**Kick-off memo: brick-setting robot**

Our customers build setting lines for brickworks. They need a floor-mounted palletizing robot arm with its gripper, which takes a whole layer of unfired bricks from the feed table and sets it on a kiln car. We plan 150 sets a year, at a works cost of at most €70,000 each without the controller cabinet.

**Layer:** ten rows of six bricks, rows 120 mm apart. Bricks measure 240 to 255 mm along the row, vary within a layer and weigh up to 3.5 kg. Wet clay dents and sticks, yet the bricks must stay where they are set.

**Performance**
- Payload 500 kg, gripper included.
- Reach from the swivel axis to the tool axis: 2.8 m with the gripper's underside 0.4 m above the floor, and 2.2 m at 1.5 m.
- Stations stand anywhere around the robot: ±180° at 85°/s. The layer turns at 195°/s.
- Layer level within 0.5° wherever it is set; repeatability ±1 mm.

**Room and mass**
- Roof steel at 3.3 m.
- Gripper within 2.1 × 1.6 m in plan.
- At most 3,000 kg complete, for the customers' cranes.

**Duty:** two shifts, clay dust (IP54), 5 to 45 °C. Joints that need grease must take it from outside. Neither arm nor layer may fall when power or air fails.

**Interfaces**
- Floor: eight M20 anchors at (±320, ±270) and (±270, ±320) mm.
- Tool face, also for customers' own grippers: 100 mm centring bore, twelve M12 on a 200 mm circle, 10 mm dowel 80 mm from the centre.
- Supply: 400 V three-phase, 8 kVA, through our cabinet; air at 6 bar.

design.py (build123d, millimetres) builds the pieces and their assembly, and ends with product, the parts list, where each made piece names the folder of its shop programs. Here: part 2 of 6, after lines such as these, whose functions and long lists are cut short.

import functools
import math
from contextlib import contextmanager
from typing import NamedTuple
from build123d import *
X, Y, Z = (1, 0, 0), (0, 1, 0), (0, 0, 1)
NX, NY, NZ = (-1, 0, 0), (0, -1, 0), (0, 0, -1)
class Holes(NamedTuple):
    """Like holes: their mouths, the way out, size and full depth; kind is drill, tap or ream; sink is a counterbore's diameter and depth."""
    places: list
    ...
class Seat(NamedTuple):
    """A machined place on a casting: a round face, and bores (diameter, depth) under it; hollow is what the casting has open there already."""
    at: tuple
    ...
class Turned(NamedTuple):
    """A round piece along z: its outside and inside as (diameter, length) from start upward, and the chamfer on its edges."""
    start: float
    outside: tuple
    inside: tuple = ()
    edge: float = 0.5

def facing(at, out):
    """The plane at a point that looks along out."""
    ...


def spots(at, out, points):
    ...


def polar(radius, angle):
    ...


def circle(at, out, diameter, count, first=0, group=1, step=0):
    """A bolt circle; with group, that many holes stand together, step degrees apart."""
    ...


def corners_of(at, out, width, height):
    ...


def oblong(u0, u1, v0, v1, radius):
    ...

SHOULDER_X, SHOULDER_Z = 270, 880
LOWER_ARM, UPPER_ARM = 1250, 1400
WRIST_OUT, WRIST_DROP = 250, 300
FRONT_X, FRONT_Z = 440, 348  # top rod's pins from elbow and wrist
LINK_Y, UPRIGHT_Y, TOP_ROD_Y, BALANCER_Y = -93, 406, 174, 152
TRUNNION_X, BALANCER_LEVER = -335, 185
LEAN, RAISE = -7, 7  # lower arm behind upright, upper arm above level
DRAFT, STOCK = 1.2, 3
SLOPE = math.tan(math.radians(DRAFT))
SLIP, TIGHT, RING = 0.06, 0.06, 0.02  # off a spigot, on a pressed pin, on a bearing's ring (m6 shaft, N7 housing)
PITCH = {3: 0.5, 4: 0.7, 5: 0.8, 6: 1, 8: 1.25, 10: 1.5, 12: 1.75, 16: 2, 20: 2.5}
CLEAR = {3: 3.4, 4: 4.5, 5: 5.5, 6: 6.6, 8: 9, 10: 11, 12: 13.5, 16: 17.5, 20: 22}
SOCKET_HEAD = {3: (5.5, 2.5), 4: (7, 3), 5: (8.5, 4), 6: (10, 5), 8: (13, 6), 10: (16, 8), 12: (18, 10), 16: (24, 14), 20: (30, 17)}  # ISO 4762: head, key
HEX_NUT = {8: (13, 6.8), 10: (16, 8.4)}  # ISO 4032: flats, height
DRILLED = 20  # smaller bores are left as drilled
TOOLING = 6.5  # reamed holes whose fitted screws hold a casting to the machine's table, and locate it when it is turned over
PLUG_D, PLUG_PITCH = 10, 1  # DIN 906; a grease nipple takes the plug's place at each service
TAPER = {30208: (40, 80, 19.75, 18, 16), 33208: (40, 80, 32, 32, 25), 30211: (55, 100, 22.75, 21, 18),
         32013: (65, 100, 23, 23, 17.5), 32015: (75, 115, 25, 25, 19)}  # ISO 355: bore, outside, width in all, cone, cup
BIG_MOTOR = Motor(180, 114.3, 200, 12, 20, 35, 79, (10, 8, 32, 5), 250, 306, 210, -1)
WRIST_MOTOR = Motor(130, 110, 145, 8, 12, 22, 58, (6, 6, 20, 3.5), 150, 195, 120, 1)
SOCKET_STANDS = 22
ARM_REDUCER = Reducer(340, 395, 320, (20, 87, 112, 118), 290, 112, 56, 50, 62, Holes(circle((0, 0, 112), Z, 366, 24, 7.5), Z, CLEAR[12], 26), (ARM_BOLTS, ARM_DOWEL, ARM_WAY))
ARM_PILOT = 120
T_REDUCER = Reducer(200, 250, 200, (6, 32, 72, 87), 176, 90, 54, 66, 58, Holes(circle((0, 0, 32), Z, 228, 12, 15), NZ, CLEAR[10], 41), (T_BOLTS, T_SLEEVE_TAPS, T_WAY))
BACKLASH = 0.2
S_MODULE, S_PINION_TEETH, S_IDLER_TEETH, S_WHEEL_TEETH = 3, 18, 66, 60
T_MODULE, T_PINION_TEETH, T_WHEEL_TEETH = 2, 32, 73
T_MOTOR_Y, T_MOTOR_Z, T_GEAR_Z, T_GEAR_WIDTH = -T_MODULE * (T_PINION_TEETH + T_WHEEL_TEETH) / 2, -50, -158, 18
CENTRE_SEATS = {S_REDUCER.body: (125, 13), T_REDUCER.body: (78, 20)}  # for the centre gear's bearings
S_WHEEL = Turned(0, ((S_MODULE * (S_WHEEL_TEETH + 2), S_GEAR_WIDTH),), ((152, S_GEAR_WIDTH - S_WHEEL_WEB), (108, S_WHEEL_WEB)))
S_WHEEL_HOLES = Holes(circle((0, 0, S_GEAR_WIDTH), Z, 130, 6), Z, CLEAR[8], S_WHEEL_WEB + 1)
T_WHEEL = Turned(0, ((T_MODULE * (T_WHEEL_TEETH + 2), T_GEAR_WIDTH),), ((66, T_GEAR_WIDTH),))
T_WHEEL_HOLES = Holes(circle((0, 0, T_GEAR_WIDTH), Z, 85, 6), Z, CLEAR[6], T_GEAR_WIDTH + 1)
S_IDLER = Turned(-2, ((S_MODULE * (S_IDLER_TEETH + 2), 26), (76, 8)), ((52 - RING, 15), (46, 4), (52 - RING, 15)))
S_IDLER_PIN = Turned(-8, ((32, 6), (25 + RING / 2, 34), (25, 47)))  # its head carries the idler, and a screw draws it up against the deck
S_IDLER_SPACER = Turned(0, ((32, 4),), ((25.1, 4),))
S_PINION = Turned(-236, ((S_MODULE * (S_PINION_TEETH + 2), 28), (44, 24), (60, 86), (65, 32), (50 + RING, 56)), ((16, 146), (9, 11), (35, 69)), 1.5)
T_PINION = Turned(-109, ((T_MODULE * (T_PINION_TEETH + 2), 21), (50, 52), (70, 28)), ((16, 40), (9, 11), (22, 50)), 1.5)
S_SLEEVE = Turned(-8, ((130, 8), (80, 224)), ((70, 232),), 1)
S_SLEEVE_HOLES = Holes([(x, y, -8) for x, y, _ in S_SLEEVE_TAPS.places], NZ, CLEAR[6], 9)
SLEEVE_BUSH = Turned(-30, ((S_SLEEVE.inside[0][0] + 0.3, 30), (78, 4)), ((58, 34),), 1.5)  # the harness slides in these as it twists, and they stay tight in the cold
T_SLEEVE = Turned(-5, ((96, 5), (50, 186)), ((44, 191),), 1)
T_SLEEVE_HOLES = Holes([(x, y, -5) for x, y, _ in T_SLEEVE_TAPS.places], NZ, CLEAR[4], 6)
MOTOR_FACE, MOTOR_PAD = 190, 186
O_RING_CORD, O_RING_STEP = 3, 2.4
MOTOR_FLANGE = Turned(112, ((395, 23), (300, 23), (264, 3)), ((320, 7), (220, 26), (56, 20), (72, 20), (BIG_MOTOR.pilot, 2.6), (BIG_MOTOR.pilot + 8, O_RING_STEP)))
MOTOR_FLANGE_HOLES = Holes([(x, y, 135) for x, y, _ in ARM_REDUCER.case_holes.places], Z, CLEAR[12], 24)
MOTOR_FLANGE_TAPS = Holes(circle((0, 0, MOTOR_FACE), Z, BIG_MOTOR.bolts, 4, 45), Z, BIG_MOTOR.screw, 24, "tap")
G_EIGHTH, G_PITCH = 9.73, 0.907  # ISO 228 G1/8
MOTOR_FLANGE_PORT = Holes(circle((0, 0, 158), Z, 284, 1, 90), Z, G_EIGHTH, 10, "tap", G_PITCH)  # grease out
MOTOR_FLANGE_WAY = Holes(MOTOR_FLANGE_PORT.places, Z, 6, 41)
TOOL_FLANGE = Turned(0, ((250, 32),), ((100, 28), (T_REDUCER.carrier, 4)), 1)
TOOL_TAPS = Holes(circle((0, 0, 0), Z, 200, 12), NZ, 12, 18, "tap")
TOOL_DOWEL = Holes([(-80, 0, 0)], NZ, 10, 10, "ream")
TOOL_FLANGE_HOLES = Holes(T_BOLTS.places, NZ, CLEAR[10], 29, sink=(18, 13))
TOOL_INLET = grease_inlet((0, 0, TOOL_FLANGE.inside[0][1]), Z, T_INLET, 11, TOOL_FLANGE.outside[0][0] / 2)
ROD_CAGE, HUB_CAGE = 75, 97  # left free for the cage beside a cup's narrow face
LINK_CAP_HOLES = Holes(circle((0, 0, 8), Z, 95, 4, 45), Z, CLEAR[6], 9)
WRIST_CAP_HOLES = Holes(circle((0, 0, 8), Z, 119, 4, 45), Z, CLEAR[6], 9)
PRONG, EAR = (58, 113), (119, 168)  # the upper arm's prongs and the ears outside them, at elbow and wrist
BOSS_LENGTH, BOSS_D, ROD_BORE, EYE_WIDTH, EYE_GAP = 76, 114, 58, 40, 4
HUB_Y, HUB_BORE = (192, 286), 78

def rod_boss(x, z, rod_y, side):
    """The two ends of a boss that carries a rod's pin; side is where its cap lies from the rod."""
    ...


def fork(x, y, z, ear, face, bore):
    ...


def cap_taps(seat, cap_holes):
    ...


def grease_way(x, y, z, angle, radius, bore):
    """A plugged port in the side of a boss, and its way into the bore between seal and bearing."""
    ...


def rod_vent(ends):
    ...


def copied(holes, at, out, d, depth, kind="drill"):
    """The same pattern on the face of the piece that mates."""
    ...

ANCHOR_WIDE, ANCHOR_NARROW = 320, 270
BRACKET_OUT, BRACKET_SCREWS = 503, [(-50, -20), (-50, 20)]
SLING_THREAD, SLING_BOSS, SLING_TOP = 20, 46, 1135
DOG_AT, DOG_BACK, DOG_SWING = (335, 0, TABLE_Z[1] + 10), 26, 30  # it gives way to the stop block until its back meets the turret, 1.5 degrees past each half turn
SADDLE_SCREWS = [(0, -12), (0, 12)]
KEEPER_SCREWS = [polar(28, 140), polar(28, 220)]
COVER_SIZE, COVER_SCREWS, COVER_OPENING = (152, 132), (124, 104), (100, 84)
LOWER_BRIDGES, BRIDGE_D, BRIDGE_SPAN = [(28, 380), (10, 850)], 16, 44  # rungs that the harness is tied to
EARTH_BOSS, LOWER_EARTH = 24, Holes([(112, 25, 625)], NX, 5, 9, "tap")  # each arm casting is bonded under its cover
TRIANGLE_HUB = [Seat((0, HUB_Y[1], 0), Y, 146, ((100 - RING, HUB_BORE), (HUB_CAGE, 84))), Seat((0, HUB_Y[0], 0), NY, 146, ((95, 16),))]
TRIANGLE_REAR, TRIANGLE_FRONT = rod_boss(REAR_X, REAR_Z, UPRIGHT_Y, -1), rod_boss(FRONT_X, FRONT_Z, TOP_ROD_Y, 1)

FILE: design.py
TRIANGLE_VENTS = grease_way(0, HUB_Y[0] + 13, 0, 270, 69, HUB_CAGE) + rod_vent(TRIANGLE_REAR) + rod_vent(TRIANGLE_FRONT)
TRIANGLE_HOLES = [cap_taps(TRIANGLE_HUB[0], WRIST_CAP_HOLES), cap_taps(TRIANGLE_REAR[0], LINK_CAP_HOLES), cap_taps(TRIANGLE_FRONT[0], LINK_CAP_HOLES), *TRIANGLE_VENTS]

# Wrist housing, about the wrist pivot
WRIST_FLOOR, WRIST_DECK, WRIST_SIDE = -200, (-131, -118), 150
WRIST_NEAR = [(-20, -62, 10), (128, -190, 30), (290, -190, 10), (290, -120, 10), (112, -120, 75), (60, 20, 10)]
WRIST_FAR = [(-20, -62, 10), (128, -190, 30), (380, -190, 20), (380, 0, 60), (460, 110, 60), (460, 235, 80), (492, 345, 10), (400, 385, 10), (362, 292, 80), (78, 68, 50), (0, 62, 10)]
WRIST_FRONT = [(358, -130, 4), (379, -130, 4), (379, 0, 60), (459, 110, 60), (459, 300, 4), (440, 300, 4), (440, 116, 42), (358, 6, 78)]
WRIST_FRONT_EDGE = ((0, -112, -122), (0, 88, 285))
# The web slopes along the ears and ties them against their taper bearings' thrust. Its throat runs into them by wide radii
WRIST_WEB, WRIST_WEB_ANGLE, WRIST_THROAT, WRIST_THROAT_RADIUS = oblong(40, 224, -57, -21, 4), 41, 88, 40
WRIST_BRIDGE, WRIST_RUNGS = (135, -18), (0, 42)
WRIST_COVER, WRIST_COVER_SIZE, WRIST_COVER_SCREWS = ((463, 96, 168), X), 78, 58
SIDE_COVER, SIDE_COVER_SIZE, SIDE_COVER_SCREWS = ((287, EAR[0] + 2, 28), NY), (130, 240), (108, 218)
WRIST_BLOCK, WRIST_PAD = oblong(92, 135, -25, 25, 5), ((382, 0, -88), X)
UNION_STAY, STAY_FOOT = (3, 40, 30, 70), ((WRIST_FRONT[0][0], 28.5, -45), NX)  # an angle like the saddles, in the fork of the union
WRIST_EARS = fork(0, 0, 0, EAR, 146, 100 - RING)
WRIST_ROD = rod_boss(FRONT_X, FRONT_Z, TOP_ROD_Y, -1)
WRIST_SEATS = [Seat((WRIST_OUT, 0, WRIST_FLOOR), NZ, 270, ((T_REDUCER.spigot, 40),)), Seat((WRIST_OUT, 0, WRIST_DECK[0]), NZ, 0, ((78, 11), (65, 20), (56, 24))),
               Seat((WRIST_OUT, T_MOTOR_Y, T_MOTOR_Z), Z, 186, ((WRIST_MOTOR.pilot + 8, O_RING_STEP), (WRIST_MOTOR.pilot, 6), (90, 24), (76, 30))), *WRIST_EARS, *WRIST_ROD]
WRIST_TOOLING = [Holes([(x, WRIST_SIDE, z) for x, z in ((100, 50), (120, 15), (250, 170), (385, 260), (335, 0))], Y, TOOLING, 33, "ream")]
WRIST_PORTS = [Holes([(310, 65, WRIST_DECK[1])], Z, G_EIGHTH, 16, "tap", G_PITCH), Holes([(WRIST_OUT, -157, -153)], NY, G_EIGHTH, 16, "tap", G_PITCH)]  # grease out, and the gear room's drain
WRIST_VENTS = [holes for side in (-1, 1) for holes in grease_way(0, side * 136, 0, 90, 69.5, 100)] + rod_vent(WRIST_ROD)
WRIST_SIDE_TAPS = Holes([(x, WRIST_SIDE, z) for x, _, z in corners_of(*SIDE_COVER, *SIDE_COVER_SCREWS)], Y, 6, 32, "tap")
WRIST_HOLES = [*WRIST_PORTS, *WRIST_VENTS, WRIST_SIDE_TAPS, Holes(spots(*STAY_FOOT, SADDLE_SCREWS), NX, 6, 11, "tap"), Holes(spots(*WRIST_PAD, [(-20, 0), (20, 0)]), X, 6, 11, "tap"),
               copied(T_REDUCER.case_holes, (WRIST_OUT, 0, WRIST_FLOOR), NZ, 10, 27.5, "tap"), Holes(circle((WRIST_OUT, T_MOTOR_Y, T_MOTOR_Z), Z, WRIST_MOTOR.bolts, 4, 45), Z, 8, 21, "tap"),
               *[cap_taps(seat, WRIST_CAP_HOLES) for seat in WRIST_EARS], cap_taps(WRIST_ROD[0], LINK_CAP_HOLES), Holes(corners_of(*WRIST_COVER, WRIST_COVER_SCREWS, WRIST_COVER_SCREWS), X, 6, 15, "tap")]

# Levelling rods
ROD_D, ROD_WALL, EYE_D, EYE_NECK = 60, 6, 100, 100
ROD_FLANGE = Turned(0, ((140, 16),), ((ROD_D - 2 * ROD_WALL, 8), (ROD_D + 0.2, 8)), 1)
ROD_FLANGE_HOLES = Holes(circle((0, 0, 16), Z, 112, 6, 30), Z, CLEAR[10], 17)
UPRIGHT_TUBE, TOP_TUBE = LOWER_ARM - 2 * EYE_NECK, UPPER_ARM / 2 - EYE_NECK - ROD_FLANGE.inside[0][1]
EYE_SEATS = [Seat((0, 0, EYE_WIDTH / 2), Z, 86, ((40, EYE_WIDTH + STOCK + 1),)), Seat((0, 0, -EYE_WIDTH / 2), NZ, 86, hollow=34)]

TOP_PAD, UPRIGHT_PAD = (130, 115, 205), (84, 690, 180)  # foam wrapped round the rods: across, from the first pin, long
TOP_PAD_FLAT = 36  # from the rod's middle to the pad's far side, which is cut flat so that the triangle passes it

# Spring balancer, along z from its trunnions toward the lower arm
DRUM_TUBE, DRUM_ENDS, DRUM_PAD, DRUM_REGISTER = (300, 8), (-212, 296), 161, (288, 24)  # the registers are bored in the tube's ends
BALANCER_SPAN = math.dist((TRUNNION_X - SHOULDER_X, 0), polar(-BALANCER_LEVER, LEAN))
# outside, wire, active coils, free length; ground ends, shot-peened, the middle one left-handed; together 10.5 kN with the arm upright and 45 kN with it level
SPRINGS = OUTER_SPRING, MIDDLE_SPRING, INNER_SPRING = (266, 30, 6.5, 545), (196, 22, 9.5, 565), (142, 16, 14, 580)
SPRING_STEP, SPRING_PLAY = 6, 2  # each spring has its own step on the seat and its own recess in the head
SPRING_SEAT_Z = BALANCER_SPAN - 615
SPRING_LENGTH = DRUM_ENDS[1] - SPRING_SEAT_Z
SPRING_SEAT = Turned(-18, ((OUTER_SPRING[0], 18), *((d - 2 * wire - SPRING_PLAY, high) for (d, wire, *_), high in zip(SPRINGS, (SPRING_STEP, SPRING_STEP, 34)))), ((72, 30), (32, 34)), 1)
DRUM_HEAD = Turned(DRUM_ENDS[1] - 22, ((DRUM_REGISTER[0] - 0.4, 22), (300, 26)), (*((d + SPRING_PLAY, deep) for (d, *_), deep in zip(SPRINGS, (22, SPRING_STEP, SPRING_STEP))), (70, 14)), 1)
DRUM_FRONT = DRUM_ENDS[1] + DRUM_HEAD.outside[1][1]
ROD_GUIDE = Turned(-150, ((70 - SLIP, 150), (112, 12), (70, 3)), ((44, 40), (42, 78), (44, 40), (50, 7)), 1)  # two bushes far apart carry the seat and the springs' weight, behind a wiper
ROD_GUIDE_HOLES = Holes(circle((0, 0, 12), Z, 92, 4, 45), Z, CLEAR[8], 13)
HEAD_TAPS = copied(ROD_GUIDE_HOLES, (0, 0, DRUM_FRONT), Z, 8, 17, "tap")
DRUM_LID = Turned(DRUM_ENDS[0] - 14, ((300, 14), (DRUM_REGISTER[0] - 0.4, 22)), ((74, 8), (274, 28)), 2)
DRUM_SCREWS = [Holes([(*polar(150, a), DRUM_ENDS[0] + 12)], (*polar(1, a), 0), CLEAR[6], 7) for a in range(0, 360, 60)]
LID_TAPS = [Holes([(*polar(143.8, a), DRUM_ENDS[0] + 12)], (*polar(1, a), 0), 6, 10, "tap") for a in range(0, 360, 60)]
LID_COVER_D, LID_COVER_TAPS = 110, Holes(circle((0, 0, DRUM_LID.start), Z, 92, 4, 45), NZ, 6, 11, "tap")
PAD_HOLE = 76
TRUNNION_PAD = Turned(-23, ((PAD_HOLE - 0.2, 25),), ((50, 25),))
TRUNNION_BEARING = (35, 55, 25, 20, 47)  # ISO 12240-1 GE 35: bore, outside, widths of inner and outer ring, sphere
EYE_BEARING = (40, 68, 38)
PAD_SEAT = Seat((0, 0, 0), Z, PAD_HOLE + 4, ((TRUNNION_BEARING[1] - RING, TRUNNION_BEARING[3]),))  # faced and bored after welding
BALANCER_ROD = Turned(-18, ((30, 26), (26, 4), (32 + TIGHT, 34), (40, 491), (26, 4), (30, 30)), edge=1.5)
ROD_THREADS = [(30, 2, tip, tip + length) for tip, length in ((BALANCER_ROD.start, 26), (571, -30))]
EYE_SHANK = 78
BALANCER_EYE = [(-48, -48, 46), (32, -48, 40), (EYE_SHANK, -24, 3), (EYE_SHANK, 24, 3), (32, 48, 40), (-48, 48, 46)]
BALANCER_EYE_WIDTH = 40
BALANCER_EYE_TAP = Holes([(EYE_SHANK, 0, 0)], X, 30, 35, "tap", 2)
BALANCER_EYE_SEAT = Seat((0, 0, BALANCER_EYE_WIDTH / 2), Z, 0, ((EYE_BEARING[1] - RING, BALANCER_EYE_WIDTH + 1),))
BALANCER_PIN = Turned(-98, ((40 - RING, 98), (70, 8)), edge=1)  # its flange is screwed to the inner lug, and tapped for a puller
BALANCER_PIN_HOLES = Holes(spots((0, 0, 8), Z, KEEPER_SCREWS), Z, CLEAR[6], 9)

# Covers and fittings
GASKET, SQUEEZED, COVER_SHEET, PANEL_SHEET, FLOOR_SHEET = 2, 1.6, 3, 5, 1.5
PANEL_SIZE = (236, 296)
PANEL_SOCKETS = {"power": (-48, -55), "signal": (48, -55)}
SOCKET_WINDOW, SOCKET_SCREWS = (35, 86), (32, 103)  # heavy-duty bulkhead housing, size 16 B
HATCH_AT, HATCH_SIZE, HATCH_SCREWS, HATCH_OPENING = (0, 66), (188, 116), (172, 100), (160, 90)
AIR_INLET, BOARD_AT, BOARD_SIZE, BOARD_SCREWS = (0, -100), (-40, 0), (60, 44), (50, 34)
BATTERY_AT, BATTERY_SCREWS, EARTH_AT = (42, 0), [(0, -35), (0, 35)], (-82, -95)
SADDLE = (3, 40, 30, 132)  # sheet, width, foot, height
SADDLE_HEEL, SADDLE_CORNER, SADDLE_SLOT = 10, 4, (20, 8, 38)  # the tie's slot: width, height, and its middle under the top
DOG_THICK, DOG_HALF = 20, 62
DOG_ROOT = -DOG_BACK / math.cos(math.radians(DOG_SWING))
DOG_SIDE = [(100, 11, 9), (27, 19, 12), (22, DOG_HALF, 6), (DOG_ROOT + DOG_HALF * math.tan(math.radians(DOG_SWING)), DOG_HALF, 6)]
DOG = [*DOG_SIDE, (DOG_ROOT, 0, 30), *[(u, -v, r) for u, v, r in DOG_SIDE[::-1]]]
DOG_SEAT = Seat((0, 0, DOG_THICK), Z, 0, ((30, DOG_THICK + 1),))
DOG_PIN = Turned(-DOG_THICK - 6.5, ((38, 6), (30 - SLIP, DOG_THICK + 0.5), (25, 42)))

# Transport brackets, on the base's diagonals. They carry the swivel eyes, by which the robot is lashed; the crane takes it by the turret
BRACKET_POST, BRACKET_WALL, BRACKET_HIGH, BRACKET_SHEET = 60, 5, 180, 12
ANCHOR_OUT, ANCHOR_ASIDE = (ANCHOR_WIDE + ANCHOR_NARROW) / math.sqrt(2) - BRACKET_OUT, (ANCHOR_WIDE - ANCHOR_NARROW) / math.sqrt(2)
BRACKET_FOOT = [(-115, -62, 10), (-62, -62, 10), (-BRACKET_POST / 2, -30, 3), (-BRACKET_POST / 2, 30, 3), (-62, 62, 10), (-115, 62, 10)]
BRACKET_GUSSET = [(-108, 0, 2), (-BRACKET_POST / 2, 0, 2), (-BRACKET_POST / 2, 90, 2), (-44, 90, 2), (-108, 14, 2)]
BRACKET_CAP, BRACKET_CAP_TAP = (55, 20), Holes([(0, 0, 20)], Z, SLING_THREAD, 26, "tap")
SWIVEL_BOLT, SWIVEL_KEY = Turned(-30, ((SLING_THREAD, 30), (40, 3), (26, 12), (30, 8))), (12, 7)  # the bolt seats on its foot; its socket's flats and depth
SWIVEL_COLLAR, SWIVEL_RING = Turned(3.1, ((44, 19),), ((26.1, 11.8), (30.4, 7.2)), 1), (29, 8.5, 43)  # the ring's radius, its bar's, and the height of its middle

# Gripper, about the middle of the tool flange's face: x along the rails, y across the rows
ROWS, ROW_PITCH = 10, 120
ROW_Y = [(k - (ROWS - 1) / 2) * ROW_PITCH for k in range(ROWS)]
CROSS_BEAM, CROSS_Y = (1020, 60, 40), 222
ADAPTER = (250, 500, 20)  # the plate goes on the flange first, and the frame is screwed to it from above
FRAME_HOLES = [Holes([(x, 0, 0) for x in (-105, -35, 35, 105)], Z, 12, 24, "tap"), Holes([(0, 0, 0)], Z, 10, 15, "ream")]
FRAME_SCREWS, FRAME_DOWELS = ([(x, side * CROSS_Y, 0) for side in (-1, 1) for x, _, _ in holes.places] for holes in FRAME_HOLES)
ADAPTER_HOLES = [Holes(TOOL_TAPS.places + FRAME_SCREWS, Z, CLEAR[12], ADAPTER[2] + 1), Holes(TOOL_DOWEL.places + FRAME_DOWELS, Z, 10, ADAPTER[2] + 1, "ream")]
ADAPTER_SEAT = Seat((0, 0, 0), Z, 0, ((100, 6), (70, ADAPTER[2] + 1)))
CENTRING_RING = Turned(-6, ((100 + 1.5 * TIGHT, 6), (100 - SLIP, 8)), ((90, 14),), 1)
DEPTH_BEAM, DEPTH_X, END_Y = (40, 120, 4, 1300), (330, 490), 630  # the tube's width, height, wall, length
CROSS_TOP = -ADAPTER[2]
DEPTH_TOP = CROSS_TOP - CROSS_BEAM[2]
# Behind each end beam a brace joins the inner depth beams; an angle plate is bolted to each of its ends
BRACE, BRACE_Y, BRACE_Z = (2 * DEPTH_X[0] - DEPTH_BEAM[0], 30, 40), 560, DEPTH_TOP - 29  # its size, outer face and middle
BRACE_PLATE, BRACE_BOLT = (80, 50, 10, 50), 48  # legs, thickness, height; the bolt's distance from the heel
BRACE_PLATE_BOLT = Holes([(BRACE_BOLT, BRACE_PLATE[2], 0)], Y, CLEAR[12], BRACE_PLATE[2] + 1)
BRACE_PLATE_TAPS = Holes([(0, 32, z) for z in (-11, 11)], NX, 6, BRACE_PLATE[2] + 3, "tap")
BRACE_TAPS = Holes([(side * (BRACE[0] / 2 - BRACE_BOLT), 0, 0) for side in (-1, 1)], Y, 12, BRACE[1] + 5, "tap")
RAIL_TOP = DEPTH_TOP - DEPTH_BEAM[1]
RAIL, RAIL_WEB, END_BEAM = (30, 60, 1910), 11, 1020
GUIDE, GUIDE_START, GUIDE_SCREWS, GUIDE_HIGH = (15, 15, 720), 220, range(30, 720, 60), 28  # ISO 12090-1, size 15
GUIDE_HOLES = Holes([(x, 0, -GUIDE[1]) for x in GUIDE_SCREWS], NZ, CLEAR[4], GUIDE[1], sink=(7.5, 5.3))
CARRIAGE, CARRIAGE_SCREWS, CARRIAGE_X = (79, 34), [(u, v) for u in (-17, 17) for v in (-13, 13)], 34  # the long type
RAIL_BOTTOM, END_TOP = RAIL_TOP - RAIL[1], DEPTH_TOP + RAIL[1]
FINGER_TOP = RAIL_BOTTOM - GUIDE_HIGH
FINGER = (18, 36, 132, 61, 11.5)  # leg thickness, width, height, foot length, foot thickness
FINGER_OUTLINE = [(-FINGER[0] / 2, 0, 1), (-FINGER[0] / 2, -FINGER[2], 2), (FINGER[0] / 2, -FINGER[2], 2), (FINGER[0] / 2, -FINGER[4], 2), (FINGER[3], -FINGER[4], 2), (FINGER[3], 0, 2)]
TIE_ROD_Z, BLADE_Z = FINGER_TOP - 66, FINGER_TOP - 113
BLADE, BLADE_SCREWS, BLADE_PAD = oblong(-30, 30, -134, 18, 8), (-10, 10), oblong(-30, 30, -134, -24, 8)
STRAP_Z, STRAP_FLAT = -10, 20  # under the bracket's top: the straps' screws, and the end of the flats milled for them
DAMPING_BUSH = Turned(-8, ((20, 8), (26, 3.5)), ((16, 11.5),), 0.3)  # tie rod and cylinders float in these, and pass the sliding brackets 2 clear
FINGER_HOLES = [Holes([(CARRIAGE_X + u, v, 0) for u, v in CARRIAGE_SCREWS], Z, CLEAR[4], FINGER[4] + 1), Holes([(-FINGER[0] / 2, 0, TIE_ROD_Z - FINGER_TOP)], NX, DAMPING_BUSH.outside[0][0], FINGER[0] + 1),
                Holes([(-FINGER[0] / 2, 0, BLADE_Z + v - FINGER_TOP) for v in BLADE_SCREWS], NX, 6, FINGER[0] + 3, "tap"),
                *[Holes([(0, side * CARRIAGE[1] / 2, STRAP_Z)], (0, side, 0), 6, 14.5, "tap") for side in (-1, 1)]]
FINGER_FIRST, FINGER_PITCH, FINGER_SHEET, FACING = 12, 280, 5, 6
CLAMP_STROKE, CLOSING = 80, 35  # in each half row three gaps close from 263 to 236, on bricks of 240 to 255
BRACKET_SIDES = (1, 1, -1, 1)  # the side of its finger on which each bracket stands, from the middle outward
BAR_D = 16
LEG_OFF = (FINGER_SHEET + FINGER[0]) / 2
LEG_X = [FINGER_FIRST + k * FINGER_PITCH + side * LEG_OFF for k, side in enumerate(BRACKET_SIDES)]
STRAP, STRAP_SLOT, STRAP_GAPS = (20, 3), 9, (1.6, 6)  # height and sheet; the stop strap's and the drag strap's distance from the brackets
STRAP_SCREW, CYLINDER_SCREW = (8, 10, 6, 11, 13, 5.5, 4), (16, 25, 12, 18, 24, 11, 8)  # ISO 7379: shoulder, thread and head, each across and long; key
DISTRIBUTOR_TAPS = Holes([(x, 0, 0) for x in (-12, 12)], Z, 4, 13, "tap")
CENTRE_SCREWS = [(side * (FINGER_FIRST + LEG_OFF + CARRIAGE_X + u), side * v) for side in (-1, 1) for u, v in CARRIAGE_SCREWS]
CENTRE_BLOCK, CENTRE_BOLTS = (210, 35, GUIDE_HIGH), (-95, 95)
CENTRE_BLOCK_HOLES = [Holes([(x, y, -GUIDE_HIGH) for x, y in CENTRE_SCREWS], NZ, 4, 10, "tap"), Holes([(x, 0, -GUIDE_HIGH) for x in CENTRE_BOLTS], NZ, CLEAR[6], GUIDE_HIGH + 1)]
RAIL_HOLES = [Holes([(side * x, 0, 0) for side in (-1, 1) for x in DEPTH_X], Z, 8, 15, "tap"), Holes([(x, 0, -RAIL[1]) for x in CENTRE_BOLTS], NZ, 6, 14, "tap"),
              Holes([(side * (GUIDE_START + x), 0, -RAIL[1]) for side in (-1, 1) for x in GUIDE_SCREWS], NZ, 4, 13, "tap"), DISTRIBUTOR_TAPS]
CLAMP_CYLINDER, CLAMP_PORTS, CLAMP_PORT_HIGH, PORT_LEAN = 200, (14, 186), 40, 55
CLAMP_BACK = LEG_X[3] - FINGER[0] / 2 - DAMPING_BUSH.outside[1][1]
CLAMP_ROD_END = CLAMP_CYLINDER + CLAMP_STROKE + 20
TIE_ROD = 2 * (CLAMP_BACK - CLAMP_ROD_END)
COLLAR = Turned(FINGER[0] / 2 - FINGER_FIRST - LEG_OFF, ((34, 2 * FINGER_FIRST + FINGER_SHEET),), ((16, 2 * FINGER_FIRST + FINGER_SHEET),))
COLLAR_HOLE, COLLAR_TAP = Holes([(12.6, -15, 0)], NY, CLEAR[5], 15, sink=(9, 10)), Holes([(12.6, 0.75, 0)], NY, 5, 14)
TIE_ROD_TAPS = [Holes([(0, 0, side * TIE_ROD / 2)], (0, 0, side), 10, 22, "tap") for side in (-1, 1)]
LIFT_X, LIFT_Y, LIFT_TOP, LIFT_BODY, LIFT_SPAN, LIFT_STROKE = 400, 684, 8, 260, 496, 100
LIFT_PORTS, LIFT_SCREWS = Holes([(18, 0, z) for z in (-27, 13 - LIFT_BODY)], X, G_EIGHTH, 6.5, "tap", G_PITCH), (-12, 12)
HANGER, HANGER_SHEET, HANGER_SCREWS = [(-95, -44, 4), (95, -44, 4), (95, -4, 4), (38, -4, 10), (22, 24, 10), (-22, 24, 10), (-38, -4, 10), (-95, -4, 4)], 10, [(-58, -19), (58, -19)]
HANGER_HOLES = [Holes(spots((0, 0, HANGER_SHEET), Z, HANGER_SCREWS), Z, CLEAR[6], HANGER_SHEET + 1), Holes([(u, LIFT_TOP, HANGER_SHEET) for u in LIFT_SCREWS], Z, 8, HANGER_SHEET + 3, "tap")]
HANGER_GAP = LIFT_Y - 8 - END_Y - RAIL[0] / 2 - HANGER_SHEET
HANGER_SPACER = Turned(0, ((18, HANGER_GAP),), ((8.5, HANGER_GAP),))
END_BEAM_HOLES = [Holes([(x, y, -RAIL[1]) for x, y, _ in RAIL_HOLES[0].places], NZ, 8, 15, "tap"), Holes([(side * LIFT_X + u, RAIL[0] / 2, v) for side in (-1, 1) for u, v in HANGER_SCREWS], Y, 6, 9, "tap"),
                  DISTRIBUTOR_TAPS]
STRIPPER_BAR, STRIPPER_EDGE, STRIPPER_SLAT, SLAT_X = (1420, 6, 60), 15, 20, (145, 415, 685)
STRIPPER_Z = LIFT_TOP - LIFT_SPAN
SLAT_Z, SLAT_LENGTH = STRIPPER_Z - 35, 2 * (LIFT_Y - 8 - STRIPPER_BAR[1])
STRIPPER_HOLES = [Holes([(side * x, STRIPPER_BAR[1] / 2, z) for side in (-1, 1) for x, z in [(LIFT_X, 0)] + [(x, SLAT_Z - STRIPPER_Z) for x in SLAT_X]], Y, CLEAR[8], STRIPPER_BAR[1] + 1)]
SLAT_TAPS = [Holes([(0, side * SLAT_LENGTH / 2, 0)], (0, side, 0), 8, 18, "tap") for side in (-1, 1)]
G_QUARTER, G_QUARTER_PITCH = 13.16, 1.337  # ISO 228 G1/4
MANIFOLD, MANIFOLD_X, GALLERY, GALLERY_D = (50, 30, 1000), 488, 14, 8.5
PORT_Y = [y * 5 / 6 for y in ROW_Y]
MANIFOLD_HOLES = [Holes([(side * GALLERY, y, MANIFOLD[1]) for side in (-1, 1) for y in PORT_Y + [0]], Z, G_EIGHTH, 11, "tap", G_PITCH), Holes([(0, side * CROSS_Y, MANIFOLD[1]) for side in (-1, 1)], Z, CLEAR[5], MANIFOLD[1] + 1),
                  *[Holes([(side * GALLERY, end * MANIFOLD[2] / 2, MANIFOLD[1] / 2) for side in (-1, 1)], (0, end, 0), G_EIGHTH, 11, "tap", G_PITCH) for end in (-1, 1)]]
FITTING_HIGH = 21
CROSS_SCREWS = (-15, 15)
CROSS_BEAM_TAPS = Holes([(side * x, y, -CROSS_BEAM[2]) for side in (-1, 1) for x in DEPTH_X for y in CROSS_SCREWS], NZ, 8, 19, "tap")
CROSS_BEAM_HOLES = [*FRAME_HOLES, CROSS_BEAM_TAPS, Holes([(side * MANIFOLD_X, 0, 0) for side in (-1, 1)], Z, 5, 12, "tap")]
SHELF, SHELF_Y, SHELF_SPAN, KEY_HOLE = (700, 150, 10), -400, 110, 16
SHELF_TAPS = Holes(corners_of((0, 0, 0), Z, 2 * DEPTH_X[0], SHELF_SPAN), NZ, 6, SHELF[2] + 3, "tap")
# Each screw clamps one wall of a depth beam, and is reached through the other: rails, end and cross beams, shelf, brace plates
DEPTH_SCREWS = [([(y, 0, 0) for y in ROW_Y], NZ, 8), ([(side * y, 0, 0) for side in (-1, 1) for y in (END_Y, *[CROSS_Y + v for v in CROSS_SCREWS])], Z, 8),
                ([(side * SHELF_Y + hand * SHELF_SPAN / 2, 0, 0) for side in (-1, 1) for hand in (-1, 1)], Z, 6),
                ([(side * (BRACE_Y + y), 0, BRACE_Z + z - DEPTH_TOP + DEPTH_BEAM[1] / 2) for side in (-1, 1) for _, y, z in BRACE_PLATE_TAPS.places], Y, 6)]
DEPTH_BEAM_HOLES = [Holes([(x, wall * v * DEPTH_BEAM[0] / 2, z + wall * w * DEPTH_BEAM[1] / 2) for x, _, z in middles], (0, wall * v, wall * w), d, DEPTH_BEAM[2] + 1)
                    for middles, (_, v, w), screw in DEPTH_SCREWS for wall, d in ((1, CLEAR[screw]), (-1, KEY_HOLE))]
VALVE_COUNT, VALVE_PITCH = 3, 40
VALVES, VALVE_BASE, VALVE_SCREWS = (160, 90, 58), 25, [(-72, 0), (72, 0)]
VALVE_INLETS = [(VALVES[0] / 2 + 14, y, 13) for y in (-25, 25)]  # air, M12 socket
DUMP_PORT = Holes([(-VALVES[0] / 2, *VALVE_INLETS[0][1:])], NX, G_QUARTER, 12, "tap", G_QUARTER_PITCH)  # the far end of the supply gallery
REGULATOR_X, REGULATOR_BASE, REGULATOR_SCREWS, REGULATOR_PORTS = 240, 5, [(-30, 0), (30, 0)], [(0, 38, 30), (0, -38, 30)]


BOTTOM = (Align.CENTER, Align.CENTER, Align.MIN)
TOP = (Align.CENTER, Align.CENTER, Align.MAX)

def outline(corners, inset=0.0):
    """A polygon of corners (u, v, radius), drawn smaller all round by inset; a single corner is a circle."""
    if len(corners) == 1:
        with BuildSketch() as disc:
            with Locations(corners[0][:2]):
                Circle(corners[0][2] - inset)
        return disc.face()
    points = [Vector(u, v) for u, v, _ in corners]
    hand = math.copysign(1, sum(a.cross(b).Z for a, b in zip(points, points[1:] + points[:1])))
    arcs = []
    for k, (point, (_, _, radius)) in enumerate(zip(points, corners)):
        come, go = (point - points[k - 1]).normalized(), (points[(k + 1) % len(points)] - point).normalized()
        half, convex, inward = math.radians(come.get_angle(go)) / 2, math.copysign(1, come.cross(go).Z) * hand, (go - come).normalized()
        point, radius = point + inward * (convex * inset / math.cos(half)), max(radius - convex * inset, 1)
        arcs.append((point - come * (radius * math.tan(half)), point + inward * (radius / math.cos(half) - radius), point + go * (radius * math.tan(half))))
    with BuildLine() as rim:
        for k, (arc, following) in enumerate(zip(arcs, arcs[1:] + arcs[:1])):
            assert (following[0] - arc[2]).dot(points[(k + 1) % len(points)] - points[k]) > 0, f"no room for the radius at {corners[k]}"
            ThreePointArc(*arc)
            Line(arc[2], following[0])
    return Face(Wire(rim.edges()))


def level(axis, at):
    """The sketch plane square to an axis: (y, z) across x, (x, z) across y, (x, y) across z."""
    return {"x": Plane.YZ.offset(at), "y": Plane.XZ.offset(-at), "z": Plane.XY.offset(at)}[axis]


def lofted(axis, stations, ruled=True):
    """A solid through stations (place along the axis, corners, inset)."""
    return Solid.make_loft([level(axis, at) * outline(*rest).outer_wire() for at, *rest in stations], ruled)


def slab(axis, corners, a, b, widest=None, edge=0, bevel=0):
    """A prism from a to b. With widest it has draft both ways from there; edge rounds the rims of its free ends, or bevel chamfers them."""
    places = sorted({a, b} | ({widest} if widest is not None and min(a, b) < widest < max(a, b) else set()))
    solid = lofted(axis, [(at, corners, 0 if widest is None else abs(at - widest) * SLOPE) for at in places])
    rims = [e for e in solid.edges() for at in {a, b} - {widest} if all(abs(tuple(e @ t)["xyz".index(axis)] - at) < 1e-4 for t in (0.2, 0.8))]
    return solid.fillet(edge, rims) if edge else solid.chamfer(bevel, None, rims) if bevel else solid


def disc(u, v, diameter):
    return [(u, v, diameter / 2)]


def faired(rows, count=36):
    """Rows at even steps, on curves that pass through the given ones without overshooting them."""
    steps = [b[0] - a[0] for a, b in zip(rows, rows[1:])]
    rates = [[(v - u) / h for u, v in zip(a, b)] for a, b, h in zip(rows, rows[1:], steps)]
    slopes = [rates[0], *([2 * p * q / (p + q) if p * q > 0 else 0 for p, q in zip(a, b)] for a, b in zip(rates, rates[1:])), rates[-1]]

    def row(at):
        k = max([0] + [k for k in range(len(steps)) if rows[k][0] <= at])
        t, h = min(max((at - rows[k][0]) / steps[k], 0), 1), steps[k]
        return [at, *((1 + 2 * t) * (1 - t) ** 2 * a + t * (1 - t) ** 2 * h * p + t * t * (3 - 2 * t) * b + t * t * (t - 1) * h * q
                      for a, b, p, q in zip(rows[k][1:], rows[k + 1][1:], slopes[k][1:], slopes[k + 1][1:]))]
    return lambda a, b: [row(a + (b - a) * k / (count - 1)) for k in range(count)]


def beam(axis, rows, wall=0, span=None, parting=0):
    """An arm through rows (place, low, high, y0, y1, corner radius), crowned at the parting for draft; with wall, the room inside it."""
    stations = []
    for at, low, high, y0, y1, radius in faired(rows)(*(span or (rows[0][0], rows[-1][0]))):
        near, far = (parting - y0) * SLOPE, (y1 - parting) * SLOPE
        section = [(y0, low + near, radius), (parting, low, 60), (y1, low + far, radius), (y1, high - far, radius), (parting, high, 60), (y0, high - near, radius)]
        if wall:
            section = oblong(y0, y1, low + 1, high - 1, radius + 4)
        stations.append((at, section if axis == "x" else [(v, u, r) for u, v, r in section], wall))
    return lofted(axis, stations, ruled=False)


def spun(profile):
    """A body of revolution about z from its half section (r, z)."""
    with BuildPart() as body:
        with BuildSketch(Plane.XZ):
            Polygon(*[p for p, q in zip(profile, profile[1:] + profile[:1]) if math.dist(p, q) > 1e-6], align=None)
        revolve(axis=Axis.Z)
    return body.part


def flank(piece, inside=False):
    """The outside or inside of a turned piece from the bottom up, as points (r, z), with its edges chamfered."""
    steps, side, z, points = piece.inside if inside else piece.outside, -1 if inside else 1, piece.start, []
    for k, (d, length) in enumerate(steps):
        low, high = (min(piece.edge, max(side * (d - steps[j][0]), 0) / 2) if 0 <= j < len(steps) else piece.edge for j in (k - 1, k + 1))
        low, high = (0, 0) if inside and d < DRILLED else (low, high)
        points += [(d / 2 - side * low, z), (d / 2, z + low), (d / 2, z + length - high), (d / 2 - side * high, z + length)]
        z += length
    return [p for k, p in enumerate(points) if not k or math.dist(p, points[k - 1]) > 1e-6]


def turned(piece, *holes):
    outside, inside = flank(piece), flank(piece, True)
    with BuildPart() as body:
        add(spun([(0, outside[0][1]), *outside, (0, outside[-1][1])]))
        hollow = []
        for r, z in [*inside, (0, outside[-1][1])]:
            if r:
                hollow.append((r, z))
            elif hollow:
                add(spun([(0, hollow[0][1]), *hollow, (0, z)]), mode=Mode.SUBTRACT)
                hollow = []
        drill(*holes)
    return body.part


def core_hole(holes):
    """Diameter and depth of the drill."""
    pitch = holes.pitch or PITCH.get(holes.d, 0)
    return {"drill": (holes.d, holes.depth), "ream": (holes.d - (0.25 if holes.d > 13 else 0.2), holes.depth + 0.5), "tap": (round(holes.d - pitch + 0.001, 1), holes.depth + 3 * pitch)}[holes.kind]


def drill_point(d):
    """Twist drills end in 118 degrees; those over 25 are flat."""
    return 0.3 * d * (d <= 25)


def drill(*tables):
    """Cuts holes into the piece that is being built."""
    tools = []
    for holes in tables:
        d, depth = core_hole(holes)
        mouth = [(holes.sink[0] / 2, STOCK), (holes.sink[0] / 2, -holes.sink[1]), (holes.d / 2, -holes.sink[1])] if holes.sink else [(holes.d / 2, STOCK)]
        tool = spun([(0, STOCK), *mouth, (holes.d / 2, -holes.depth), (d / 2, -holes.depth), (d / 2, -depth), (0, -depth - drill_point(d))])
        tools += [facing(at, holes.out).location * tool for at in holes.places]
    if tools:
        add(tools, mode=Mode.SUBTRACT, clean=False)


def led_in(seat, k):
    """Whether a seat's bore has a lead-in: at the mouth, and on each step that is wide enough."""
    (wider, top), (d, depth) = seat.bores[k - 1] if k else (0, 0), seat.bores[k]
    return depth - top >= 3 and (top < 3 or wider - d >= 20)


def seat_room(seat, stock=0):
    """What a seat's bores take away, with their lead-ins; with stock, the core that leaves so much to be machined."""
    profile, top = [], 0
    for k, (d, depth) in enumerate(seat.bores):
        lead = 0.8 if led_in(seat, k) and not stock else 0
        floor = -depth + (stock if k + 1 < len(seat.bores) else -stock)
        profile += [(d / 2 - stock + lead, profile[-1][1] if k else STOCK + 2)] + [(d / 2 + lead, -top), (d / 2, -top - lead)] * bool(lead) + [(d / 2 - stock, floor)]
        top = depth
    return facing(seat.at, seat.out).location * spun([(0, profile[0][1]), *profile, (0, profile[-1][1])])


def cored(seats):
    """Cores for the bores that are deep enough to be cast."""
    return [seat_room(seat, STOCK) for seat in seats if seat.bores and seat.bores[-1][1] > 15]


def machine(seats):
    """Faces and bores the casting that is being built."""
    for seat in seats:
        if seat.face:
            with Locations(facing(seat.at, seat.out)):
                Cylinder(seat.face / 2, STOCK + 2, align=BOTTOM, mode=Mode.SUBTRACT)
        if seat.bores:
            add(seat_room(seat), mode=Mode.SUBTRACT)


def plate(corners, thickness, holes=(), windows=()):
    """A flat piece on z = 0 with round holes (u, v, diameter) and windows."""
    with BuildPart() as body:
        extrude(outline(corners), thickness, dir=Z)
        for opening in [disc(*hole) for hole in holes] + list(windows):
            extrude(outline(opening), thickness, dir=Z, mode=Mode.SUBTRACT)
    return body.part


def box_tube(width, height, wall, length):
    """A length of rectangular tube along x, about its middle."""
    with BuildPart() as tube:
        with BuildSketch(Plane.YZ):
            RectangleRounded(width, height, 2 * wall)
            RectangleRounded(width - 2 * wall, height - 2 * wall, wall, mode=Mode.SUBTRACT)
        extrude(amount=length / 2, both=True)
    return tube.part


def tooth_gaps(module, teeth, z0, z1):
    """The gaps of a 20 degree involute gear with a tooth on x."""
    pitch = module * teeth / 2
    base, root, tip = pitch * math.cos(math.radians(20)), pitch - 1.25 * module, pitch + 1.1 * module
    roll = lambda r: math.degrees(math.tan(math.acos(base / r)) - math.acos(base / r))
    half = lambda r: 90 / teeth + math.degrees(BACKLASH / 2 / pitch) - roll(pitch) + roll(max(r, base))
    radii = [max(base, root) + (tip - max(base, root)) * (k / 5) ** 1.5 for k in range(6)]
    with BuildPart() as gap:
        with BuildSketch(Plane.XY.offset(z0)):
            with BuildLine():
                for side in (-1, 1):
                    Spline(*[polar(r, side * half(r)) for r in radii])
                    if root < base:
                        Line(polar(root, side * half(root)), polar(base, side * half(base)))
                ThreePointArc(polar(root, -half(root)), (root, 0), polar(root, half(root)))
                ThreePointArc(polar(tip, -half(tip)), (tip, 0), polar(tip, half(tip)))
            make_face()
        extrude(amount=z1 - z0)
    return [Rot(0, 0, (k + 0.5) * 360 / teeth) * gap.part for k in range(teeth)]


# ---- Standard parts

def make_screw(d, length):
    head, key = SOCKET_HEAD[d]
    with BuildPart() as screw:
        add(spun([(0, -length), (d / 2, -length), (d / 2, 0), (head / 2, 0), (head / 2, 0.9 * d), (head / 2 - 0.1 * d, d), (0, d)]))
        with BuildSketch(Plane.XY.offset(d)):
            RegularPolygon(key / 2, 6, major_radius=False)
        extrude(amount=-0.55 * d, mode=Mode.SUBTRACT)
    return screw.part


def hexagon(flats, z0, z1, bore=0):
    with BuildPart() as body:
        with BuildSketch(Plane.XY.offset(z0)):
            RegularPolygon(flats / 2, 6, major_radius=False)
            if bore:
                Circle(bore / 2, mode=Mode.SUBTRACT)
        extrude(amount=z1 - z0)
    return body.part


def make_nut(d):
    return hexagon(HEX_NUT[d][0], 0, HEX_NUT[d][1], d)


def make_dowel(d, length):
    return turned(Turned(0, ((d, length),)))


def make_washer(bore, outer, thickness):
    return plate(disc(0, 0, outer), thickness, [(0, 0, bore)])


def make_key(width, height, length):
    """DIN 6885 A, along z, with its underside on x = 0."""
    with BuildPart() as key:
        with BuildSketch(Plane.YZ):
            SlotOverall(length, width, rotation=90)
        extrude(amount=height)
    return key.part


def make_o_ring(bore, cord):
    with BuildPart() as ring:
        Torus((bore + cord) / 2, cord / 2)
    return ring.part


def make_seal(bore, outer, width):
    r, rim = bore / 2, outer / 2
    return spun([(r + 1, 0), (rim, 0), (rim, width), (rim - 2, width), (rim - 2, 2), (r + 3, 2), (r + 3, width - 1), (r, width - 1), (r, width - 3)])


def make_bush(bore, outer, length):
    return turned(Turned(0, ((outer, length),), ((bore + 0.06, length),)))


def make_taper_cup(size):
    bore, outer, _, _, width = TAPER[size]
    return spun([(outer / 2, 0), (outer / 2, width), (outer / 2 - 4, width), (outer / 2 - 8, 0)])


def make_taper_cone(size):
    # the inner ring, with its rollers as one cone
    bore, outer, total, width, cup = TAPER[size]
    race = lambda z: outer / 2 - 8.04 + 4 * z / cup
    return spun([(bore / 2, total - width), (bore / 2 + 6, total - width), (bore / 2 + 6, 4), (race(2.5), 2.5), (race(cup - 2), cup - 2), (bore / 2 + 9, cup), (bore / 2 + 9, total), (bore / 2, total)])


def make_ball_outer_ring(bore, outer, width):
    # the outer ring, with its balls as one ring
    mean, ball = (bore + outer) / 4, (outer - bore) * 0.14
    with BuildPart() as ring:
        add(turned(Turned(0, ((outer, width),), ((2 * mean + 1.2 * ball, width),))))
        with Locations((0, 0, width / 2)):
            Torus(mean, ball)
    return ring.part


def make_ball_inner_ring(bore, outer, width):
    mean, ball = (bore + outer) / 4, (outer - bore) * 0.14
    with BuildPart() as ring:
        add(turned(Turned(0, ((2 * mean - 1.2 * ball, width),), ((bore, width),))))
        with Locations((0, 0, width / 2)):
            Torus(mean, ball + 0.05, mode=Mode.SUBTRACT)
    return ring.part


def make_spherical_outer_ring(outer, width):
    with BuildPart() as ring:
        add(turned(Turned(0, ((outer, width),))))
        with Locations((0, 0, width / 2)):
            Sphere(0.45 * outer, mode=Mode.SUBTRACT)
    return ring.part


def make_spherical_inner_ring(bore, outer, width):
    # the inner ring, with its two rows of rollers and its seals as one barrel
    with BuildPart() as ring:
        add(turned(Turned(0, ((outer, width),), ((bore, width),))))
        with Locations((0, 0, width / 2)):
            Sphere(0.45 * outer - 0.04, mode=Mode.INTERSECT)
    return ring.part


def make_plain_outer_ring():
    _, outer, _, width, sphere = TRUNNION_BEARING
    with BuildPart() as ring:
        add(turned(Turned(-width / 2, ((outer, width),))))
        Sphere(sphere / 2, mode=Mode.SUBTRACT)
    return ring.part


def make_plain_inner_ring():
    bore, outer, width, _, sphere = TRUNNION_BEARING
    with BuildPart() as ring:
        add(turned(Turned(-width / 2, ((outer, width),), ((bore, width),))))
        Sphere(sphere / 2 - 0.04, mode=Mode.INTERSECT)
    return ring.part


def make_roller_outer_ring():
    # the outer ring, with its two rows of rollers as one ring
    bore, outer, width = EYE_BEARING
    return turned(Turned(-width / 2, ((outer, width),), ((bore + 16, 5), (bore + 8.06, width - 10), (bore + 16, 5))))


def make_roller_inner_ring():
    bore, _, width = EYE_BEARING
    return turned(Turned(-width / 2, ((bore + 15, 4.9), (bore + 8, width - 9.8), (bore + 15, 4.9)), ((bore, width),)))


# ---- Motors and reducers

def make_motor_stator(m):
    half, room = m.square / 2, 0.3 * m.square
    with BuildPart() as stator:
        add(slab("z", oblong(-half, half, -half, half, 14), 0, m.flange))
        for z0, z1, inset in ((m.flange, 0.72 * m.body, 3), (0.72 * m.body, m.body, 0)):
            with BuildSketch(Plane.XY.offset(z0)) as section:
                Rectangle(m.square - 2 * inset, m.square - 2 * inset)
                chamfer(section.vertices(), 0.14 * m.square)
                with PolarLocations(m.bolts / 2, 4, 45):
                    Circle(1.2 * m.screw, mode=Mode.SUBTRACT)
            extrude(amount=z1 - z0)
        with BuildSketch(Plane.XY.offset(m.flange)):
            with PolarLocations(half - 2.5, 4), GridLocations(0, 0.19 * m.square, 1, 4):
                Rectangle(4, 0.04 * m.square)  # ribs
        extrude(amount=0.72 * m.body - m.flange)
        Cylinder((m.pilot - SLIP) / 2, 4.5, align=TOP)
        with Locations(facing((0, 5 - half, m.power), NY)):
            Box(44, 44, 11, align=BOTTOM)
            Cylinder(0.1 * m.square, SOCKET_STANDS + 5, align=BOTTOM)
        journal = m.shaft / 2 + 0.03
        add(spun([(0, -5), (journal, -5), (journal, 0.14 * m.body), (room, 0.14 * m.body), (room, 0.68 * m.body), (journal, 0.68 * m.body), (journal, 0.75 * m.body),
                  (room, 0.75 * m.body), (room, m.body), (0, m.body)]), mode=Mode.SUBTRACT)
        drill(Holes(circle((0, 0, m.flange), Z, m.bolts, 4, 45), Z, CLEAR[m.screw], m.flange))
    return stator.part


def key_place(m):
    return Pos(m.shaft / 2 - m.key[3], 0, -16 - m.key[2] / 2)


def make_motor_rotor(m):
    with BuildPart() as rotor:
        add(turned(Turned(-m.reach, ((m.shaft, m.reach + 0.16 * m.body), (0.6 * m.square - 2, 0.5 * m.body), (m.shaft, 0.3 * m.body), (10, 0.04 * m.body + 20))),
                   Holes([(0, 0, -m.reach)], NZ, 8, 20, "tap")))
        add(key_place(m) * make_key(*m.key[:3]), mode=Mode.SUBTRACT)
    return rotor.part


def make_motor_brake(m):
    d, high = 0.6 * m.square, 0.05 * m.body
    return turned(Turned(0.75 * m.body, ((d, high), (d - 16, high / 2), (d, 2.5 * high)), ((m.shaft + 1, 4 * high),)))


def make_motor_encoder(m):
    high = m.length - m.body
    with BuildPart() as encoder:
        add(turned(Turned(m.body, ((0.72 * m.square, 0.55 * high),), ((0.6 * m.square, 0.45 * high), (0, 0.1 * high)), 2)))
        add(slab("z", oblong(-0.2 * m.square, 0.2 * m.square, -0.3 * m.square, 0.3 * m.square, 10), m.body + 0.5 * high, m.length, m.body + 0.5 * high, 4))
        with Locations(facing((0, m.signal * 0.25 * m.square, m.length - 11), (0, m.signal, 0))):
            Cylinder(8, 0.05 * m.square + SOCKET_STANDS, align=BOTTOM)
    return encoder.part


def make_reducer_case(r):
    """Pin ring between two main bearings."""
    nose, low, high, top = r.levels
    race = r.carrier + 0.06
    inside = ((race, 0.34 * r.top - nose), (r.carrier + 12, 0.42 * r.top), (race, top - 0.76 * r.top))
    with BuildPart() as case:
        add(turned(Turned(nose, ((r.body - SLIP, low - nose), (r.flange, high - low), (r.spigot - SLIP, top - high)), inside, 1), r.case_holes))
        with BuildSketch(Plane.XY.offset(0.34 * r.top)):
            with PolarLocations(r.carrier / 2 + 6, 40):
                Circle(4)
        extrude(amount=0.42 * r.top)
    return case.part


def carrier_posts(r, grow):
    with BuildPart() as post:
        with BuildSketch(Plane.XZ.rotated((0, 0, -33 - grow))):
            Polygon((0.31 * r.carrier - grow, 0.3 * r.top), (0.47 * r.carrier + grow, 0.3 * r.top), (0.47 * r.carrier + grow, 0.8 * r.top), (0.31 * r.carrier - grow, 0.8 * r.top), align=None)
        revolve(axis=Axis.Z, revolution_arc=66 + 2 * grow)
    return [Rot(0, 0, 120 * k) * post.part for k in range(3)]


def make_reducer_carrier(r):
    with BuildPart() as carrier:
        for z0, z1 in ((0, 0.35 * r.top), (0.75 * r.top, r.top)):
            add(turned(Turned(z0, ((r.carrier - SLIP, z1 - z0),), ((r.hollow, z1 - z0),))))
        add(carrier_posts(r, 0))
        if r is ARM_REDUCER:
            add(turned(Turned(-5, ((ARM_PILOT - SLIP, 12),))))
        else:
            bore, depth = CENTRE_SEATS[r.body]
            machine([Seat((0, 0, r.top), Z, 0, ((bore, depth), (bore - 6, depth + 1)))])
        with Locations((0, 0, 0.2 * r.top)), PolarLocations(r.cranks, 3, 60):
            Cylinder(0.05 * r.carrier, r.top, align=BOTTOM, mode=Mode.SUBTRACT)
        drill(*r.carrier_holes)
    return carrier.part


def make_reducer_train(r):
    # three eccentric shafts with their spur gears, and the two discs that they orbit, as one piece without teeth or lobes
    with BuildPart() as train:
        with Locations((1.2, 0, 0.36 * r.top), (-1.2, 0, 0.56 * r.top)):
            Cylinder(r.carrier / 2, 0.18 * r.top, align=BOTTOM)
        Cylinder(r.hollow / 2 + 2, r.top, align=BOTTOM, mode=Mode.SUBTRACT)
        add(carrier_posts(r, 1.5), mode=Mode.SUBTRACT)
        with PolarLocations(r.cranks, 3, 60):
            add(turned(Turned(0.2 * r.top, ((0.1 * r.carrier, 0.8 * r.top + 1), (2 * r.cranks - r.sun - 1, 0.11 * r.top)))))
    return train.part


def keyway(m, top):
    """DIN 6885 keyway in a hub on a motor's shaft: width, reach from the axis, lower and upper end."""
    width, height, length, sunk = m.key
    return width, m.shaft / 2 - sunk + height + 0.3, -20 - length, top


def keyed(piece, m):
    width, reach, low, high = keyway(m, flank(piece)[-1][1])
    with BuildPart() as hub:
        add(turned(piece))
        with Locations((0, 0, low)):
            Box(reach, width, high - low, align=(Align.MIN, Align.CENTER, Align.MIN), mode=Mode.SUBTRACT)
    return hub.part


def wheel_taps(shaft, holes, screw):
    top = shaft.start + sum(length for _, length in shaft.outside[:3])
    return Holes([(x, y, top) for x, y, _ in holes.places], Z, screw, shaft.outside[2][1], "tap")


def toothed(blank, module, teeth, z0, z1):
    with BuildPart() as gear:
        add(blank)
        add(tooth_gaps(module, teeth, z0, z1), mode=Mode.SUBTRACT)
    return gear.part


def rim_of(piece):
    return piece.start, piece.start + piece.outside[0][1]


def make_swivel_wheel():
    return toothed(turned(S_WHEEL, S_WHEEL_HOLES), S_MODULE, S_WHEEL_TEETH, *rim_of(S_WHEEL))


def make_swivel_idler():
    return toothed(turned(S_IDLER), S_MODULE, S_IDLER_TEETH, *rim_of(S_IDLER))


def make_swivel_pinion():
    return toothed(keyed(S_PINION, BIG_MOTOR), S_MODULE, S_PINION_TEETH, *rim_of(S_PINION))


def make_wrist_wheel():
    return toothed(turned(T_WHEEL, T_WHEEL_HOLES), T_MODULE, T_WHEEL_TEETH, *rim_of(T_WHEEL))


def make_wrist_pinion():
    return toothed(keyed(T_PINION, WRIST_MOTOR), T_MODULE, T_PINION_TEETH, *rim_of(T_PINION))


def make_idler_pin():
    return turned(S_IDLER_PIN, end_tap(S_IDLER_PIN))


def make_idler_spacer():
    return turned(S_IDLER_SPACER)


def make_swivel_sleeve():
    return turned(S_SLEEVE, S_SLEEVE_HOLES)


def make_sleeve_bush():
    return turned(SLEEVE_BUSH)


def make_wrist_sleeve():
    return turned(T_SLEEVE, T_SLEEVE_HOLES)


def motor_pad(stock=0):
    half, foot = MOTOR_PAD / 2, flank(MOTOR_FLANGE)[-1][1] - 1
    return slab("z", oblong(-half, half, -half, half, 18), foot, MOTOR_FACE + stock, foot)


def make_motor_flange():
    with BuildPart() as flange:
        add(turned(MOTOR_FLANGE._replace(inside=())))
        add(motor_pad())
        add(spun([(0, MOTOR_FLANGE.start), *flank(MOTOR_FLANGE, True), (0, MOTOR_FACE)]), mode=Mode.SUBTRACT)
        drill(MOTOR_FLANGE_HOLES, MOTOR_FLANGE_TAPS, MOTOR_FLANGE_PORT, MOTOR_FLANGE_WAY)
    return flange.part


def make_tool_flange():
    return turned(TOOL_FLANGE, TOOL_TAPS, TOOL_DOWEL, TOOL_FLANGE_HOLES, *TOOL_INLET)


def make_screw_plug():
    with BuildPart() as plug:
        add(turned(Turned(-8, ((G_EIGHTH, 8), (14, 3)))))
        add(hexagon(5, -2, 3), mode=Mode.SUBTRACT)
    return plug.part


def make_taper_plug():
    with BuildPart() as plug:
        add(turned(Turned(-8, ((PLUG_D, 8),))))
        add(hexagon(5, -4, 0), mode=Mode.SUBTRACT)
    return plug.part


# ---- Castings. Each has a skin with its machining stock, and the cores that hollow it

def cast(skin, cores):
    with BuildPart() as casting:
        add(skin)
        for core in cores:
            add(core, mode=Mode.SUBTRACT)
    return casting.part


def boss(x, z, diameter, y0, y1, widest=None, edge=2, bevel=0):
    return slab("y", disc(x, z, diameter), y0, y1, (y0 + y1) / 2 if widest is None else widest, 0 if bevel else edge, bevel)


def tie_bridge(place, along, y0, y1, rungs=(0,)):
    """Two bars from y0 to y1, and at each y of rungs a rung between them that lies along the harness."""
    middle, step = Vector(place[0], 0, place[1]), Vector(along) * BRIDGE_SPAN / 2
    with BuildPart() as bridge:
        for bar in (middle - step, middle + step):
            add(slab("y", disc(bar.X, bar.Z, BRIDGE_D), y0, y1))
        with Locations(*[facing(middle + (0, y, 0), along) for y in rungs]):
            Cylinder(BRIDGE_D / 2 - 1, BRIDGE_SPAN)
    return bridge.part


def earth_boss(tap):
    return facing(tap.places[0], tap.out).location * slab("z", disc(0, 0, EARTH_BOSS), -16, 0, -16)


def cover_opening(place, depth):
    width, height = COVER_OPENING
    return facing(*place).location * slab("z", oblong(-width / 2, width / 2, -height / 2, height / 2, 22), -depth, 20)


def cover_print(place):
    """The block of core sand that forms a cover's flat seat."""
    width, height = COVER_SIZE
    return facing(*place).location * slab("z", oblong(-width / 2 - 12, width / 2 + 12, -height / 2 - 12, height / 2 + 12, 10), 0, 40)
